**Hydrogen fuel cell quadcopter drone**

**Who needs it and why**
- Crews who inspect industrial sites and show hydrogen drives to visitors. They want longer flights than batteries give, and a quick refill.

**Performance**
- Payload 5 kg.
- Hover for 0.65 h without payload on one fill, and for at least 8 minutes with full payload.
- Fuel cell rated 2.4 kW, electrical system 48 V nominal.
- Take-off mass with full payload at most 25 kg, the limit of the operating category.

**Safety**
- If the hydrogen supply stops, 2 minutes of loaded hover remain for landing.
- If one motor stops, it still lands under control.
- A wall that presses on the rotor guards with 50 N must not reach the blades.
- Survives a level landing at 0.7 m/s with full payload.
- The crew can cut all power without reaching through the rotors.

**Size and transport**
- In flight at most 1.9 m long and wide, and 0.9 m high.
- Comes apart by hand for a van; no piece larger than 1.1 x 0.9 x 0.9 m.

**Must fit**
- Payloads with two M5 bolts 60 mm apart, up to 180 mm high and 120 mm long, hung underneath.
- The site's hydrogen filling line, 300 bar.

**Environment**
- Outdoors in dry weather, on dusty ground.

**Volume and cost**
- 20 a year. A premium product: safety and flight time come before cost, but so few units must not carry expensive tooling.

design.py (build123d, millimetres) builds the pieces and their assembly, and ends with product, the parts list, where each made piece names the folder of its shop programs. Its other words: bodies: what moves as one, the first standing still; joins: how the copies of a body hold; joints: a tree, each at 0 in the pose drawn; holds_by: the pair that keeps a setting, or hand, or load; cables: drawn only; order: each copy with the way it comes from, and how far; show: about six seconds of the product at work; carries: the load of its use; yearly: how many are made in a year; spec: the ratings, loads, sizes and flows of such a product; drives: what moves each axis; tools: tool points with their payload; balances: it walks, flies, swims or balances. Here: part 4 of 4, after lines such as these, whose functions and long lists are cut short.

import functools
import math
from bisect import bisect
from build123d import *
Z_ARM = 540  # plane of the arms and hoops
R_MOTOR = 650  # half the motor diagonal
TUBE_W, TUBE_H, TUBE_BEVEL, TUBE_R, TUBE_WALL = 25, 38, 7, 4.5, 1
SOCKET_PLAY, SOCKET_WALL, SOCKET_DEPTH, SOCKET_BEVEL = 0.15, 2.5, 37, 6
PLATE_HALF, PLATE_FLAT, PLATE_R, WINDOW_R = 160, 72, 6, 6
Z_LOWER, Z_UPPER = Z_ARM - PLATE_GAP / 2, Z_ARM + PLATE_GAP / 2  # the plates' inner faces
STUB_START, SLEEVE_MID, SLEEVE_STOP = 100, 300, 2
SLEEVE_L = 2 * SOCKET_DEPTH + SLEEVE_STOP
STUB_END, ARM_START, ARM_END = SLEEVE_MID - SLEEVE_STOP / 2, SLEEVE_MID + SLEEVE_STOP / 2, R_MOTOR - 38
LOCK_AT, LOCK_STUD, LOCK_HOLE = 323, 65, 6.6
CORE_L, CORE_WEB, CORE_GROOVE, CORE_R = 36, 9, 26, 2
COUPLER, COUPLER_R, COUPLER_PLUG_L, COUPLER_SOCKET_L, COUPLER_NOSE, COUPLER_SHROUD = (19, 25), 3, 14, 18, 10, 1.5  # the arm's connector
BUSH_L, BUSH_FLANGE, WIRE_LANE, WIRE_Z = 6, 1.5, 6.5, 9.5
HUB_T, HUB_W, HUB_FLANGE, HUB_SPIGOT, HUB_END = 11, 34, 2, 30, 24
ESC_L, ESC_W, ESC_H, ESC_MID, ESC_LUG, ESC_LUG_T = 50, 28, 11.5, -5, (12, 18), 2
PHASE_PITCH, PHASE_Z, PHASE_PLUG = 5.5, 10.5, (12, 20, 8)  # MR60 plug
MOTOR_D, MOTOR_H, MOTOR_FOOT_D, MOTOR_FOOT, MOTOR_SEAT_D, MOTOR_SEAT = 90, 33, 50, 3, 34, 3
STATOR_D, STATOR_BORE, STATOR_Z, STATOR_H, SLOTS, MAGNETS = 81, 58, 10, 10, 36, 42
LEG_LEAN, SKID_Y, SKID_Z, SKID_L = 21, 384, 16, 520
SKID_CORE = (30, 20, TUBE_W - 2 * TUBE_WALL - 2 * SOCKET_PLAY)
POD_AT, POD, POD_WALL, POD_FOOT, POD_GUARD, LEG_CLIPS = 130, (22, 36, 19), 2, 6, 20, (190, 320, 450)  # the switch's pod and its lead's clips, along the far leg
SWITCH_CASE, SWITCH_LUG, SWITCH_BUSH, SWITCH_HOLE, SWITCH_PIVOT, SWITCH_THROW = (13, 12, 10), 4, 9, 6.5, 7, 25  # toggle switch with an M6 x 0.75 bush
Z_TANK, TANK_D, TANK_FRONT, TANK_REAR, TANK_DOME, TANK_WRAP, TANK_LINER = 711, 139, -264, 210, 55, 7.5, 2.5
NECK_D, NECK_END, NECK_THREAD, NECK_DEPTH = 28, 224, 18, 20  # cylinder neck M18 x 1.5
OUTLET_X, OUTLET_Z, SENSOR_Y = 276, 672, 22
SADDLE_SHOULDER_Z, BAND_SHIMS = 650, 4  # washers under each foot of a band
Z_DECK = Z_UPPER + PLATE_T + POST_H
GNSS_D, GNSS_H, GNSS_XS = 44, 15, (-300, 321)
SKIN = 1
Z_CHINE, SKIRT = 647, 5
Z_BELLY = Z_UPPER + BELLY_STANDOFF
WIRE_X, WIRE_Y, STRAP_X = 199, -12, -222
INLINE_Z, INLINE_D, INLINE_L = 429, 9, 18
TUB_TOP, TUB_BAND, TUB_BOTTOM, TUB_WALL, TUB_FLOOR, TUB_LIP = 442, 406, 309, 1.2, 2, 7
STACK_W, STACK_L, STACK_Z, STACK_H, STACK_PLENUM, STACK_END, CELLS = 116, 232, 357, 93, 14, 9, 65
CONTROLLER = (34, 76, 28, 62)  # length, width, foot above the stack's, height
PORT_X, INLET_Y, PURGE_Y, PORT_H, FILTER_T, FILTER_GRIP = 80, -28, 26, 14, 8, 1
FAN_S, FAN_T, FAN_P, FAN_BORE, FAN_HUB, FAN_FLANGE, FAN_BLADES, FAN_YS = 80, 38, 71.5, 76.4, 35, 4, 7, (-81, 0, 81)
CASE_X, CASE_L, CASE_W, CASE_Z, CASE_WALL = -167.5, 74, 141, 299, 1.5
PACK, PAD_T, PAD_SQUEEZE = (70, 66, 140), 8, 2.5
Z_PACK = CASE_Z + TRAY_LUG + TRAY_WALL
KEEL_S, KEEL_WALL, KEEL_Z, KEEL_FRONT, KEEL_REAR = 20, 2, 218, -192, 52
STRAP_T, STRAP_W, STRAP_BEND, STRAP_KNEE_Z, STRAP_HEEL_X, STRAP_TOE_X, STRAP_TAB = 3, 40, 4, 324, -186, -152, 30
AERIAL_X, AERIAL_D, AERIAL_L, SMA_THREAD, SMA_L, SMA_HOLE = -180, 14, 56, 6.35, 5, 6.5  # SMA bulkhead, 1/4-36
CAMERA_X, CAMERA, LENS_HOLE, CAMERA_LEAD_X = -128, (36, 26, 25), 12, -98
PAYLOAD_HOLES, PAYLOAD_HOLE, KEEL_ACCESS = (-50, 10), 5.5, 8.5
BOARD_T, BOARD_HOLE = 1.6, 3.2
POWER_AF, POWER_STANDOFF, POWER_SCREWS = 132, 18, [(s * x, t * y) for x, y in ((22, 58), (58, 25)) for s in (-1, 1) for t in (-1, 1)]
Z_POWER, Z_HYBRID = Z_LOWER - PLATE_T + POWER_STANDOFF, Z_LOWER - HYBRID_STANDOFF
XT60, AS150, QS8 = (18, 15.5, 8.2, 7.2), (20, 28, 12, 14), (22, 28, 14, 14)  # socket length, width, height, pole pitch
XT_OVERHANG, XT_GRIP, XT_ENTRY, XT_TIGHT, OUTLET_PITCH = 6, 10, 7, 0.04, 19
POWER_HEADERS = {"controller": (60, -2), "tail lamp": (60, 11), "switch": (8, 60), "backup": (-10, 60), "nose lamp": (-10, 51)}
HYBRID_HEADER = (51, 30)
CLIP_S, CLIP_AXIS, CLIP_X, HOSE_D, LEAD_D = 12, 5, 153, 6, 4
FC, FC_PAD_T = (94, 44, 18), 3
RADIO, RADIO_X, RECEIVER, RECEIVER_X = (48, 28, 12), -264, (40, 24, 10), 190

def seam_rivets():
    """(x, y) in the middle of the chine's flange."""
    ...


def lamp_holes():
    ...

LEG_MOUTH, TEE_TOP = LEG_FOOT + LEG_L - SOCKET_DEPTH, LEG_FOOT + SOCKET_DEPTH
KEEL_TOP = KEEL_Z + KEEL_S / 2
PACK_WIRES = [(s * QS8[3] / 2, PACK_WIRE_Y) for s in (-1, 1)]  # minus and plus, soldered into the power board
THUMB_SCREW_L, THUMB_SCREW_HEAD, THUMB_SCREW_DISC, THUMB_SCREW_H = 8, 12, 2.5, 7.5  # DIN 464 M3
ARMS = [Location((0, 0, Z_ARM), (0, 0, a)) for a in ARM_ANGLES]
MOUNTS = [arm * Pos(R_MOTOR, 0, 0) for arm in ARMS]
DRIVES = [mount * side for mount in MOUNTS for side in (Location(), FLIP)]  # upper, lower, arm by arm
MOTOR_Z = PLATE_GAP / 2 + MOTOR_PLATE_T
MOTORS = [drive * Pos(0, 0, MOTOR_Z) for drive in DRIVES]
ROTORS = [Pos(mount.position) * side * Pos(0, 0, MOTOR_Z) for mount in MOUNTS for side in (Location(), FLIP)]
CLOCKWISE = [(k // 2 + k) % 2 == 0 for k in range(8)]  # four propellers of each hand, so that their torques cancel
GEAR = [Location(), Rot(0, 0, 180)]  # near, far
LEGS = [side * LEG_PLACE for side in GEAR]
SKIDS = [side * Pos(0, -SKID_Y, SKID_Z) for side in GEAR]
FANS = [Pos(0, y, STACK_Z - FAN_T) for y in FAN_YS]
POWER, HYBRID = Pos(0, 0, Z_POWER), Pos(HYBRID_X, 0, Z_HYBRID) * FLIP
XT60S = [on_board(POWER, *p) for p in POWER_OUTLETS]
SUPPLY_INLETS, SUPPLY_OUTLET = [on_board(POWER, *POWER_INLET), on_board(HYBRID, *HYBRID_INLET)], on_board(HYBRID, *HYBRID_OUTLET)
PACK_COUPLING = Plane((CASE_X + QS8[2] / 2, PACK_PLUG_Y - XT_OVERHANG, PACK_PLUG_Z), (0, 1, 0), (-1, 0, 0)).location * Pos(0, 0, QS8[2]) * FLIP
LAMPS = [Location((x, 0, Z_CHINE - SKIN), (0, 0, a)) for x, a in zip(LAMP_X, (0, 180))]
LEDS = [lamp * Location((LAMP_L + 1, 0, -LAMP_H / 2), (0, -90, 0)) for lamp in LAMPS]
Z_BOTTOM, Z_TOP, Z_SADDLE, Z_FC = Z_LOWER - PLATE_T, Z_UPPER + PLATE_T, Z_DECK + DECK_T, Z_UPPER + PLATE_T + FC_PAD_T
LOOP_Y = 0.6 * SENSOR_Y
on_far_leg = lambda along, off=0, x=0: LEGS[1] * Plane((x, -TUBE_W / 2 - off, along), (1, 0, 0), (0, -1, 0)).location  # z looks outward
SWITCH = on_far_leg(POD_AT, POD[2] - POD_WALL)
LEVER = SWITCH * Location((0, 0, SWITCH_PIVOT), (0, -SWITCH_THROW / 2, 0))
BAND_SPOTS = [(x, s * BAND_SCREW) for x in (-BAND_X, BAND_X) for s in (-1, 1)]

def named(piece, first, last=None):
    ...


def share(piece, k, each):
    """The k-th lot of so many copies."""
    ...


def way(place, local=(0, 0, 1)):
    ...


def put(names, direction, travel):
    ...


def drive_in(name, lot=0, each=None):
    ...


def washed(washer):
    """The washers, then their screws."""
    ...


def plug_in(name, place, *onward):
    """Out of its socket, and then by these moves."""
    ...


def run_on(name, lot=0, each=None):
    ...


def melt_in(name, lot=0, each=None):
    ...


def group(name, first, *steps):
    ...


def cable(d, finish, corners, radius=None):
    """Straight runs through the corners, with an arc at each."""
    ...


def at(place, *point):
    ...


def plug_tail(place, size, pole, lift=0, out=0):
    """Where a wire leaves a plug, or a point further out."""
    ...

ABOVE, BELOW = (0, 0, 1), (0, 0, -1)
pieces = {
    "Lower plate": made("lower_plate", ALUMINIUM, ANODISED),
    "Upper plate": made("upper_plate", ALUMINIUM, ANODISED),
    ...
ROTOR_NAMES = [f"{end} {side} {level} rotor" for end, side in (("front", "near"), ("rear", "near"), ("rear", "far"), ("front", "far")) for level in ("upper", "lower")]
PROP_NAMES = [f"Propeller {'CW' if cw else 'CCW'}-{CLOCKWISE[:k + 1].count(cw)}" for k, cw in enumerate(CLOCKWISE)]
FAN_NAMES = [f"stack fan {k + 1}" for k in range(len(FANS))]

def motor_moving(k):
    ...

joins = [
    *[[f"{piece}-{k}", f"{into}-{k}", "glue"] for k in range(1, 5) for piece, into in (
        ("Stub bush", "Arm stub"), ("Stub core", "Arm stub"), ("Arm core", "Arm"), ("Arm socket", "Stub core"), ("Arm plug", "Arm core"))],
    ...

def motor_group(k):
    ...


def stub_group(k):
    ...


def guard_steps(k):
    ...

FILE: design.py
def arm_group(k):
    """An arm with its motors, wires and guard: all of it plugs in and comes off by one knob."""
    out, back, n = way(ARMS[k], (1, 0, 0)), way(ARMS[k], (-1, 0, 0)), k + 1
    return group(
        f"arm {n}", named("Arm", n), put(named("Arm core", n), back, CORE_L + 5), put(named("Arm plug", n), back, COUPLER_PLUG_L + 5), put(named("Spoke hub", n), out, HUB_SPIGOT + 5),
        put(named("Motor controller", 2 * k + 1), ABOVE, 25), put(named("Motor controller", 2 * k + 2), BELOW, 25), *drive_in("Controller screw", k, 2), *run_on("Controller nut", k, 2),
        put(named("Mount cap", n), ABOVE, 25), put(named("Mount seat", n), BELOW, 25),
        put([f"@motor {2 * k + 2}"], BELOW, 20), *drive_in("Mount screw", k, 4), put([f"@motor {2 * k + 1}"], ABOVE, 20), *drive_in("Mount bolt", k, 4),
        *drive_in("Mount pin", k, 1), *run_on("Pin nut", k, 1), put(share("Phase plug", k, 2), out, 30), *guard_steps(k))


def gear_group(k):
    n, lengthwise = k + 1, way(SKIDS[k], (1, 0, 0))
    switch = [put(["@pod", *named("Lead clip", 3, 2 + len(LEG_CLIPS))], way(SWITCH), 10)] if k else []
    return group(
        f"gear {n}", named("Skid", n), put(named("Skid core", n), lengthwise, SKID_L / 2 + SKID_CORE[0]), put(named("Tee", n), ABOVE, 20), *drive_in("Skid screw", k, 4),
        put(named("Skid plug", 2 * k + 1), lengthwise, 25), put(named("Skid plug", 2 * k + 2), way(SKIDS[k], (-1, 0, 0)), 25),
        put(named("Leg", n), way(LEGS[k]), SOCKET_DEPTH + 5), *drive_in("Pinch bolt", k, 1), *switch)


order = [
    {"put": ["Lower plate-1"]},
    put(named("Power standoff", 1, len(POWER_SCREWS)), BELOW, 20), put(named("Hybrid standoff", 1, 4), ABOVE, 12),
    put(named("Root seat", 1, 8), ABOVE, 30), *drive_in("Seat screw"),
    *[step for k in range(2) for step in (
        group(f"leg socket {k + 1}", named("Leg socket", k + 1), put(named("Leg web", k + 1), way(GEAR[k], (0, 1, 0)), 10), *drive_in("Web screw", k, 2)), put([f"@leg socket {k + 1}"], ABOVE, 50))],
    *drive_in("Leg socket screw", 0, 8),
    group("power board", ["Power board-1"], put([*named("XT60 socket", 1, 8), "Supply inlet-1"], ABOVE, 10)), put(["@power board"], ABOVE, 50), *drive_in("Power board screw"),
    group("hybrid board", ["Hybrid board-1"], put([*named("Converter", 1, 2), "Supply inlet-2", "Supply outlet-1"], BELOW, 10)), put(["@hybrid board"], BELOW, 40), *drive_in("Hybrid board screw"),
    plug_in("Supply inlet plug-1", SUPPLY_INLETS[0], [0, 0, 40]), plug_in("Supply outlet plug-1", SUPPLY_OUTLET, [0, 0, -40]),
    group("battery case", ["Battery case-1"], *melt_in("Case insert"), *melt_in("Door insert")), put(["@battery case"], BELOW, 40), *drive_in("Case screw"),
    {"put": ["Pack socket-1"], "path": [[CASE_L / 2 + QS8[2], 0, 0], [0, 0, -60]]},
    *[step for k in range(4) for step in (stub_group(k), put([f"@stub {k + 1}"], ABOVE, 50))],
    *[plug_in(f"XT60 plug-{k + 1}", place, [0, 0, 40]) for k, place in enumerate(XT60S)],
    put(named("Root cap", 1, 8), ABOVE, 30),
    group("upper plate", ["Upper plate-1"], put(named("Belly standoff", 1, 6), BELOW, 12), put(named("Deck post", 1, 4), ABOVE, 10), *drive_in("Post screw"), put(["Hose clip-1", "Lead clip-1"], BELOW, 10),
          put(["Controller pad-1"], ABOVE, 10), put(["Flight controller-1"], ABOVE, 10)),
    put(["@upper plate"], ABOVE, 30), *drive_in("Root pin"), *drive_in("Root bolt"), *run_on("Root nut"), *drive_in("Leg socket screw", 1, 8),
    group("pod", ["Switch pod-1"], {"put": ["Arming switch-1", "Switch lever-1"], "path": [way(SWITCH, (0, 0, -SWITCH_BUSH - 0.1)), way(LEVER, (0, 0, -2 * POD[2]))]},
          {"put": ["Switch nut-1"], "path": [way(SWITCH, (0, 0, SWITCH_BUSH - POD_WALL + 0.1)), way(SWITCH, (-0.7, 0, 0)), way(LEVER, (0, 0, POD_GUARD))]}),
    *[step for k in range(2) for step in (gear_group(k), put([f"@gear {k + 1}"], way(LEGS[k], BELOW), SOCKET_DEPTH + 5))], *drive_in("Leg bolt"), *run_on("Leg nut"),
    group("stack", ["Stack housing-1", "Stack cells-1", "Stack controller-1", *named("Stack collector", 1, 2), *named("Stack tie rod", 1, 4)], *drive_in("Lug screw"),
          *[put([f"Fan frame-{n}", f"Fan rotor-{n}"], BELOW, 45) for n in (1, 2, 3)], *drive_in("Fan screw"), put(["Air filter-1"], ABOVE, 15)),
    group("tub", ["Tub-1"], *melt_in("Tub insert"), put(named("Stack mount", 1, 4), ABOVE, 110), put(["@stack"], ABOVE, 130), *drive_in("Stack screw"),
          put(named("Tub bracket", 1, 4), ABOVE, 20), *drive_in("Tub screw")),

    put(["@tub"], BELOW, 220), *drive_in("Bracket screw"), plug_in("Supply inlet plug-2", SUPPLY_INLETS[1], [0, 0, -20], [2 * PLATE_HALF, 0, 0]),
    *[step for k in range(4) for step in (
        motor_group(2 * k), motor_group(2 * k + 1), arm_group(k), put([f"@arm {k + 1}"], way(ARMS[k], (1, 0, 0)), SLEEVE_L + 10),
        group(f"lock {k + 1}", named("Lock knob", k + 1), put(named("Lock stud", k + 1), BELOW, 15)), put([f"@lock {k + 1}"], ABOVE, LOCK_STUD), put(named("Lock nut", k + 1), BELOW, 20))],
    *[group(f"{end} lamp", [f"{end.title()} lens-1"], put([f"{end.title()} LED-1"], way(lamp, (1, 0, 0)), 12)) for end, lamp in zip(("nose", "tail"), LAMPS)],
    group("belly", ["Belly-1"], put(["@nose lamp"], BELOW, 15), put(["@tail lamp"], BELOW, 15)), put(["@belly"], ABOVE, 70), *washed("Belly washer"), put(["Lead clip-2"], ABOVE, 10),
    group("deck", ["Deck-1"], put(named("Fairing post", 1, 4), ABOVE, 10), *drive_in("Deck screw"), put(named("Satellite antenna", 1, 2), ABOVE, 10), put(["Telemetry radio-1", "Receiver-1"], BELOW, 10)),
    put(["@deck"], ABOVE, 50),
    *[step for k in range(2) for step in (group(f"saddle {k + 1}", named("Saddle", k + 1), *melt_in("Saddle insert", k, 2)), put([f"@saddle {k + 1}"], ABOVE, 60))], *washed("Saddle washer"),
    group("strap", ["Keel strap-1"], put(named("Strap nut", 1, 2), BELOW, 8)), put(["@strap"], BELOW, 70), *drive_in("Strap screw"),
    group("keel", ["Keel-1"], put(["Keel hanger-1"], ABOVE, 10), put(["Keel bolt-2"], BELOW, 2 * KEEL_S), *run_on("Keel nut", 1, 1), put(["Camera-1", "Grommet-1"], ABOVE, 25)),
    put(["@keel"], BELOW, 90), *drive_in("Hanger screw"), put(["Keel bolt-1"], BELOW, 2 * KEEL_S), *run_on("Keel nut", 0, 1), put(["Aerial-1"], BELOW, 10),
    {"put": ["Aerial nut-1"], "path": [[0, 0, SMA_L], [-20, 0, 0]]}, put(["Rangefinder-1"], (1, 0, 0), 15), put(["Inline plug-1"], (1, 0, 0), 15),
    group("cylinder", ["Hydrogen cylinder-1", "Cylinder liner-1"], {"put": named("Band liner", 1, 2), "in_place": "wound"}, put(["Regulator-1"], (1, 0, 0), NECK_DEPTH + 5)),
    put(["@cylinder"], ABOVE, 60), *[put(share("Band shim", k, len(BAND_SPOTS)), ABOVE, 20) for k in range(BAND_SHIMS)], put(named("Band", 1, 2), ABOVE, TANK_D), *washed("Band washer"),
    group("tray", ["Battery tray-1"], put(["Pack plug-1"], (0, -1, 0), XT_GRIP + 5), put(["Battery pad-1"], (0, -1, 0), 10), put(["Battery-2"], (1, 0, 0), CASE_L), put(["Battery-1"], (1, 0, 0), CASE_L)),
    put(["@tray"], (0, 1, 0), CASE_W + 5), put(named("Door screw", 1, 2), (0, 1, 0), THUMB_SCREW_L + 1),
    put(["Fairing-1"], ABOVE, TANK_D + 5), put(named("Seam rivet", 1, len(seam_rivets())), ABOVE, 8), put(["Canopy-1"], ABOVE, TANK_D), *washed("Canopy washer"),
    *[step for k in range(8) for step in (put([PROP_NAMES[k]], way(ROTORS[k]), 20), put(named("Propeller cap", k + 1), way(ROTORS[k]), 10), *drive_in("Propeller screw", k, 4))],
]

RED, BLACK = "red rubber", "black rubber"
POLES = ((1, RED), (-1, BLACK))
Z_PORT_LOW, Z_PORT_HIGH, FC_END = Z_FC + 5, Z_FC + 13, FC[0] / 2 - 0.5
Z_CLIPPED, Z_KEEL_LEAD, Z_LEADS = Z_UPPER - CLIP_AXIS, Z_BELLY + SKIN + CLIP_AXIS, Z_UPPER - 6
START_LEAD = at(HYBRID, *HYBRID_HEADER, BOARD_T)
Z_CONTROLLER = STACK_Z + CONTROLLER[2] + CONTROLLER[3]


def drive_cables(k):
    """Three phases from the motor to its controller; two power wires and a signal lead from there to the arm's plug, and from the stub's socket to the boards."""
    drive, arm, socket, level = DRIVES[k], ARMS[k // 2], XT60S[k], 1 - 2 * (k % 2)
    plug, inner, lead_z = ESC_MID + ESC_L / 2 + PHASE_PLUG[0], R_MOTOR + ESC_MID - ESC_L / 2, MOTOR_Z + MOTOR_FOOT / 2
    loop, joint_out, joint_in = (lead_z - PHASE_Z) / 2, ARM_START + COUPLER_PLUG_L, STUB_END - COUPLER_SOCKET_L
    sx, sy = (math.copysign(1, v) for v in way(arm, (1, 0, 0))[:2])
    side, port = -sx * sy, sy * (16 + 2 * level)
    mouth = lambda pole: (7.2 if pole == level else 3.6) * level  # both wires pass the root pin on their socket's side
    signal = (side * (4.2 + level), 13)
    return [
        *[cable(2.4, BLACK, [at(drive, u, v, z) for u, z in ((math.sqrt(MOTOR_FOOT_D ** 2 / 4 - v * v), lead_z), (plug + loop + 1, lead_z), (plug + loop + 1, PHASE_Z), (plug, PHASE_Z))], loop)
          for v in (-PHASE_PITCH, 0, PHASE_PITCH)],
        *[cable(3.4, colour, [at(arm, r, WIRE_LANE * pole, WIRE_Z * level) for r in (inner, joint_out)]) for pole, colour in POLES],
        *[cable(3.4, colour, [*(at(arm, r, WIRE_LANE * pole, WIRE_Z * level) for r in (joint_in, STUB_START + 80)), *(at(arm, STUB_START + r, mouth(pole), -0.8) for r in (20, -2.5)),
                              plug_tail(socket, XT60, pole, out=3), plug_tail(socket, XT60, pole)], 11) for pole, colour in POLES],
        cable(1.6, "white plastic", [at(arm, r, 7.5 * side, z * level) for r, z in ((inner, 6.5), (ARM_END - HUB_SPIGOT, 6.5), (ARM_START + 2 * CORE_L, 3), (joint_out, 3))]),
        cable(1.6, "white plastic", [at(arm, joint_in, 7.5 * side, 3 * level), at(arm, joint_in - 10, 7.5 * side, 3 * level), at(arm, joint_in - 35, side * level, 3 * level), at(arm, joint_in - 70, side * level, signal[1]),
                                     at(arm, STUB_START + 30, *signal), at(arm, STUB_START - 5, *signal), (sx * (73 + 2 * level), port, Z_ARM + signal[1]), (sx * (73 + 2 * level), port, Z_PORT_LOW), (sx * FC_END, port, Z_PORT_LOW)]),
    ]


def link(d, colour, pole):
    """From the hybrid board's outlet up to the power board's inlet, minus to minus and plus to plus."""
    down, up = plug_tail(SUPPLY_OUTLET, AS150, pole), plug_tail(SUPPLY_INLETS[0], AS150, -pole)
    loop = (up.Z - down.Z) / 2
    return cable(d, colour, [down, (down.X - loop - 2, down.Y, down.Z), (down.X - loop - 2, up.Y, up.Z), up], loop)


def supply_cables(pole, colour):
    """The link, the stack's lead, and the pack socket's wire to the power board."""
    stack, socket, hole = plug_tail(SUPPLY_INLETS[1], AS150, -pole), plug_tail(PACK_COUPLING, QS8, -pole, out=-XT_GRIP - QS8[0]), PACK_WIRES[pole > 0]
    return [link(6, colour, pole),
            cable(6, colour, [(stack.X + 19, stack.Y, Z_CONTROLLER), (stack.X + 19, stack.Y, stack.Z), stack], 18),
            cable(6, colour, [socket, (socket.X, hole[1], socket.Z), (*hole, socket.Z), (*hole, Z_POWER)], 18)]


def pack_leads():
    """The two packs in series, soldered to the tray's plug."""
    top, (minus, plus), x = Z_PACK + PACK[2], (plug_tail(PACK_COUPLING, QS8, pole) for pole in (1, -1)), PACK[0] / 2 - 6
    return [cable(5, BLACK, [(CASE_X + x, -14, top), (CASE_X + x, -14, top + 15), (CASE_X + x, 45, top + 15), (CASE_X, 45, minus.Z), minus], 15),
            cable(5, RED, [(CASE_X - x, -18, top), (CASE_X - x, -18, top + 15), (CASE_X - x, 12, top + 15), (CASE_X - x, 12, top)], 15),
            cable(5, RED, [(CASE_X - x, 58, top), (CASE_X - x, 58, plus.Z), (CASE_X, 12, plus.Z), plus], 15)]


def header(name, *onward):
    """A lead that rises from its header on the power board."""
    x, y = POWER_HEADERS[name]
    return [(x, y, Z_POWER + BOARD_T), (x, y, Z_LEADS), *onward]


def lamp_end(k):
    x, y = lamp_holes()[k]
    return [(x * 0.97, y, Z_CHINE + 4), (x, y, Z_CHINE + 4), (x, y, LEDS[k].position.Z), at(LEDS[k], 0, 0, -4)]


def tail_loop(port_y, y):
    """Hose and sensor lead hang in one loop under the tail, and go on through their clips."""
    return [(OUTLET_X, port_y, 548), (248, y, 481), (196, y, 481), (196, y, Z_CLIPPED), (CLIP_X - CLIP_S, y, Z_CLIPPED)]


# Rails and their cables
# - Stack, 65 V open to 42 V at 57 A (2.4 kW): 8 AWG and AS150U to the hybrid board. Its two converters draw 28.5 A each at most, and give 49.2 V or less, 2.35 kW in all.
# - Main bus, 42 to 49.2 V, 216 A for 10 s: 52 A from the converters (8 AWG, AS150U, 80 A fuse), and 164 A from two 6S packs in series (QS8, 8 AWG, 160 A fuse, shunt, main switch).
#   The packs float on the bus: they give what is over the converters' limit, take what is left, up to 11 A and 4.1 V a cell, and carry a loaded hover (79 A) alone if the stack stops.
# - Each 40 A controller, 27 A peak: its own 40 A fuse, XT60, 14 AWG pair and two contacts of the arm's connector. Each motor, 32 A peak: three phases and an MR60. No brakes and no encoders.
# - Each controller's opto-isolated input: its own lead from the flight controller, through the arm's connector. The rotors start only when the pilot arms them by radio, from a distance.
# - The switch on the far leg is off with its contacts shut, so a broken lead stops nothing. One pole opens the main switch and the other stops the converters:
#   every rail and the drives go dead, and the hydrogen solenoid closes. A resistor across each pole lets the boards notice a broken lead.
# - 5 V, 3 A: flight controller, and through it satellite antennas, radios, camera and rangefinder; tail lamp. Another 5 V, 3 A, on a fuse of its own: its second input, and the nose lamp.
#   The heading comes from the compasses in the two satellite antennas, at the deck's ends and away from the main bus.
# - Stack controller, 2.5 A from the bus through a 3.15 A fuse, so that the packs start the stack: three 48 V fans, its two valves, and the regulator's solenoid and pressure sensor.
#   It reads the packs' current and lowers the converters' limit by it; a serial lead goes to the flight controller.
cables = [
    *[c for k in range(8) for c in drive_cables(k)],
    *[c for pole, colour in POLES for c in supply_cables(pole, colour)],
    link(2.5, "white plastic", 0),  # the converters' stop line, and the packs' current
    *pack_leads(),
    cable(HOSE_D, BLACK, [(OUTLET_X, 0, OUTLET_Z), *tail_loop(0, 0), (110, INLET_Y, Z_CLIPPED), (PORT_X, INLET_Y, Z_CLIPPED), (PORT_X, INLET_Y, Z_CONTROLLER + PORT_H)], 21),  # hydrogen
    cable(HOSE_D, BLACK, [(PORT_X, PURGE_Y, STACK_Z + CONTROLLER[2] - PORT_H), (PORT_X, PURGE_Y, TUB_BOTTOM - 3)]),  # purge
    cable(LEAD_D, BLACK, [(OUTLET_X, SENSOR_Y, OUTLET_Z + 6), *tail_loop(SENSOR_Y, LOOP_Y), (114, 27, Z_CLIPPED), (86, 27, Z_CLIPPED), (86, 27, Z_CONTROLLER)], 22),  # solenoid and pressure sensor
    *[cable(2.5, BLACK, [(FAN_S / 2, y, 330), *([(52, y, 330), (52, y / 5, 330)] if y else []), (66, y / 5, 330), (66, y / 5, STACK_Z + CONTROLLER[2])], 7) for y in FAN_YS],  # fans
    cable(3, BLACK, [START_LEAD, (START_LEAD.X, START_LEAD.Y, 480), (66, -16, 480), (66, -16, Z_CONTROLLER)]),  # the stack controller's supply, and the converters' limit
    cable(2.5, BLACK, [(88, 9, Z_CONTROLLER), (88, 9, Z_PORT_LOW), (FC_END, 9, Z_PORT_LOW)]),  # stack data
    cable(3, BLACK, header("controller")[:1] + [(*POWER_HEADERS["controller"], Z_PORT_LOW), (FC_END, POWER_HEADERS["controller"][1], Z_PORT_LOW)], 10),
    cable(2.5, BLACK, header("backup", (-40, 6, Z_LEADS), (-90, 6, Z_LEADS), (-90, 6, Z_PORT_LOW + 4), (-FC_END, 6, Z_PORT_LOW + 4))),
    cable(LEAD_D, BLACK, header("switch", (8, 96, Z_LEADS), (8, 96, 492), *(at(on_far_leg(along, off, x), 0, 0, 0) for along, off, x in (
        (LEG_MOUTH - 18, -TUBE_W - 12, -TUBE_H / 2 - 5), (LEG_MOUTH - 34, CLIP_AXIS + 2, -TUBE_H / 2 - 5), (LEG_CLIPS[-1] + 16, CLIP_AXIS, 0), (POD_AT + 3.4, CLIP_AXIS, 0)))), 12),
    cable(1.4, BLACK, header("nose lamp", (-20, -26, Z_LEADS), (-100, -26, Z_LEADS), (-100, -26, 590), (-200, -26, 590), (-270, -26, 606), *lamp_end(0)), 4.6),
    cable(1.4, BLACK, header("tail lamp", (70, 4, Z_LEADS), (100, 4, Z_LEADS), (100, 4, 586), (150, 26, 590), (290, 36, 604), (338, 33, 623), *lamp_end(1)), 4.6),
    cable(3, BLACK, [(GNSS_XS[0] + GNSS_D / 2, 0, Z_SADDLE + 4), (-170, 0, Z_SADDLE + 4), (-170, 0, 596), (-90, -3, 596), (-70, -3, Z_PORT_HIGH), (-FC_END, -3, Z_PORT_HIGH)]),  # front satellite antenna
    cable(3, BLACK, [(GNSS_XS[1] - 17, -14, Z_SADDLE + 4), (288, -24, Z_SADDLE + 4), (240, -24, Z_SADDLE + 4), (240, -24, 602), (100, -4, 602), (70, -4, Z_PORT_HIGH), (FC_END, -4, Z_PORT_HIGH)]),  # rear one
    cable(2.5, BLACK, [(RADIO_X + 14, RADIO[1] / 2, Z_DECK - 6), (RADIO_X + 14, 27, Z_DECK - 6), (-180, 27, Z_DECK - 14), (-100, 14, 590), (-70, 14, Z_PORT_HIGH), (-FC_END, 14, Z_PORT_HIGH)]),  # radio
    cable(2.5, BLACK, [(RADIO_X + RADIO[0] / 2, 0, Z_DECK - 6), (STRAP_X - 3.2, 0, Z_DECK - 6), (STRAP_X - 3.2, 0, STRAP_KNEE_Z - 1), (KEEL_FRONT - 9, 0, KEEL_TOP + 30), (KEEL_FRONT - 9, 0, KEEL_Z + 4),
                       (AERIAL_X, 0, KEEL_Z + 4), (AERIAL_X, 0, KEEL_Z - KEEL_S / 2 + SMA_L)], 8),  # coax to the aerial
    cable(2.5, BLACK, [(RECEIVER_X - RECEIVER[0] / 2, 4, Z_DECK - 5), (110, 4, Z_DECK - 5), (70, 4, Z_PORT_HIGH), (FC_END, 4, Z_PORT_HIGH)]),  # receiver
    cable(2.5, BLACK, [(FC_END, WIRE_Y, Z_PORT_HIGH), (100, WIRE_Y, Z_PORT_HIGH), (130, WIRE_Y, Z_KEEL_LEAD), (CLIP_X + CLIP_S, WIRE_Y, Z_KEEL_LEAD), (183, WIRE_Y, 592), (WIRE_X, WIRE_Y, 592),
                       (WIRE_X, WIRE_Y, INLINE_Z + INLINE_L / 2)]),  # keel's lead
    cable(2.5, BLACK, [(WIRE_X, WIRE_Y, INLINE_Z - INLINE_L / 2), (WIRE_X, WIRE_Y, 400), (195, 0, 280), (160, 0, 205), (100, 0, 205), (82, 0, KEEL_Z + 3), (KEEL_REAR + 15, 0, KEEL_Z + 3)], 22),  # rangefinder
    cable(2, BLACK, [(CAMERA_X + CAMERA[0] / 2, 0, KEEL_TOP + 9), (CAMERA_LEAD_X, 0, KEEL_TOP + 9), (CAMERA_LEAD_X, 0, KEEL_Z), (-70, 5.5, KEEL_Z), (KEEL_REAR - 10, 5.5, KEEL_Z)]),  # camera
]

TURNS = 360 * 6
product = {
    "name": "Hydrogen fuel cell coaxial quadcopter",
    "yearly": 20,
    "pieces": pieces,
    "bodies": {
        "frame": ["Lower plate-1"],
        **{name: motor_moving(k) + [PROP_NAMES[k], f"Propeller cap-{k + 1}"] + share("Propeller screw", k, 4) for k, name in enumerate(ROTOR_NAMES)},
        **{name: named("Fan rotor", k + 1) for k, name in enumerate(FAN_NAMES)},
        "arming lever": ["Switch lever-1"]},
    "joins": joins,
    "joints": [
        *[{"name": name, "type": "hinge", "on": "frame", "moves": name, "at": list(at(rotor, 0, 0, STATOR_Z + 2)), "axis": [0, 0, 1]} for name, rotor in zip(ROTOR_NAMES, ROTORS)],
        *[{"name": name, "type": "hinge", "on": "frame", "moves": name, "at": list(at(fan, 0, 0, FAN_T / 3)), "axis": [0, 0, 1]} for name, fan in zip(FAN_NAMES, FANS)],
        {"name": "arming", "type": "hinge", "on": "frame", "moves": "arming lever", "at": list(at(SWITCH, 0, 0, SWITCH_PIVOT)), "axis": way(SWITCH, (0, 1, 0)), "range": [0, SWITCH_THROW],
         "holds_by": ["Arming switch-1", "Switch lever-1"]}],
    "drives": [  # direct drive at 0.095 N m/A; a propeller takes 0.95 N m at 2,330 rpm in an empty hover, 1.2 N m at 2,600 with payload, and 2.5 N m at 3,800; fans 9,000 rpm
        *[{"joint": name, "by": [f"Motor stator-{k + 1}", f"Motor magnets-{k + 1}"], "rated": 1.8, "peak": 3.0, "speed": 3800 * 6, "brake": False} for k, name in enumerate(ROTOR_NAMES)],
        *[{"joint": name, "by": [f"Fan frame-{k + 1}", f"Fan rotor-{k + 1}"], "rated": 0.02, "peak": 0.03, "speed": 9000 * 6, "brake": False} for k, name in enumerate(FAN_NAMES)]],
    "tools": [{"on": "Keel-1", "at": [sum(PAYLOAD_HOLES) / 2, 0, KEEL_Z - KEEL_S / 2], "payload_kg": 5}],
    "balances": True,  # it flies
    "carries": [{"on": ["Keel-1"], "newtons": 50}],
    "cables": cables,
    "order": order,
    "show": [
        {"move": {"arming": SWITCH_THROW}, "light": True, "seconds": 0.6},
        *[{"move": {**{name: TURNS * (-fast if cw else slow) for name, cw in zip(ROTOR_NAMES, CLOCKWISE)}, **{name: TURNS * slow for name in FAN_NAMES}}, "seconds": 1.8, "steady": True}
          for fast, slow in ((0.25, 0.25), (1, 1), (2, 1.5))]],
    "spec": {"grams": 21100, "volts": 48, "watts": 2400, "run_hours": 0.65,
             "loads": [{"on": "Motor plate-1", "newtons": 75, "way": [0, 0, 1], "at": list(MOTORS[0].position)},  # an upper rotor's full thrust
                       {"on": "Arm-1", "newtons": 130, "way": [0, 0, 1], "at": list(MOUNTS[0].position)},  # that of a pair
                       {"on": "Skid-1", "newtons": 680, "way": [0, 0, 1], "at": list(SKIDS[0].position)}]},  # a landing at 0.7 m/s, on legs and skids that spring 70 N/mm a side
}
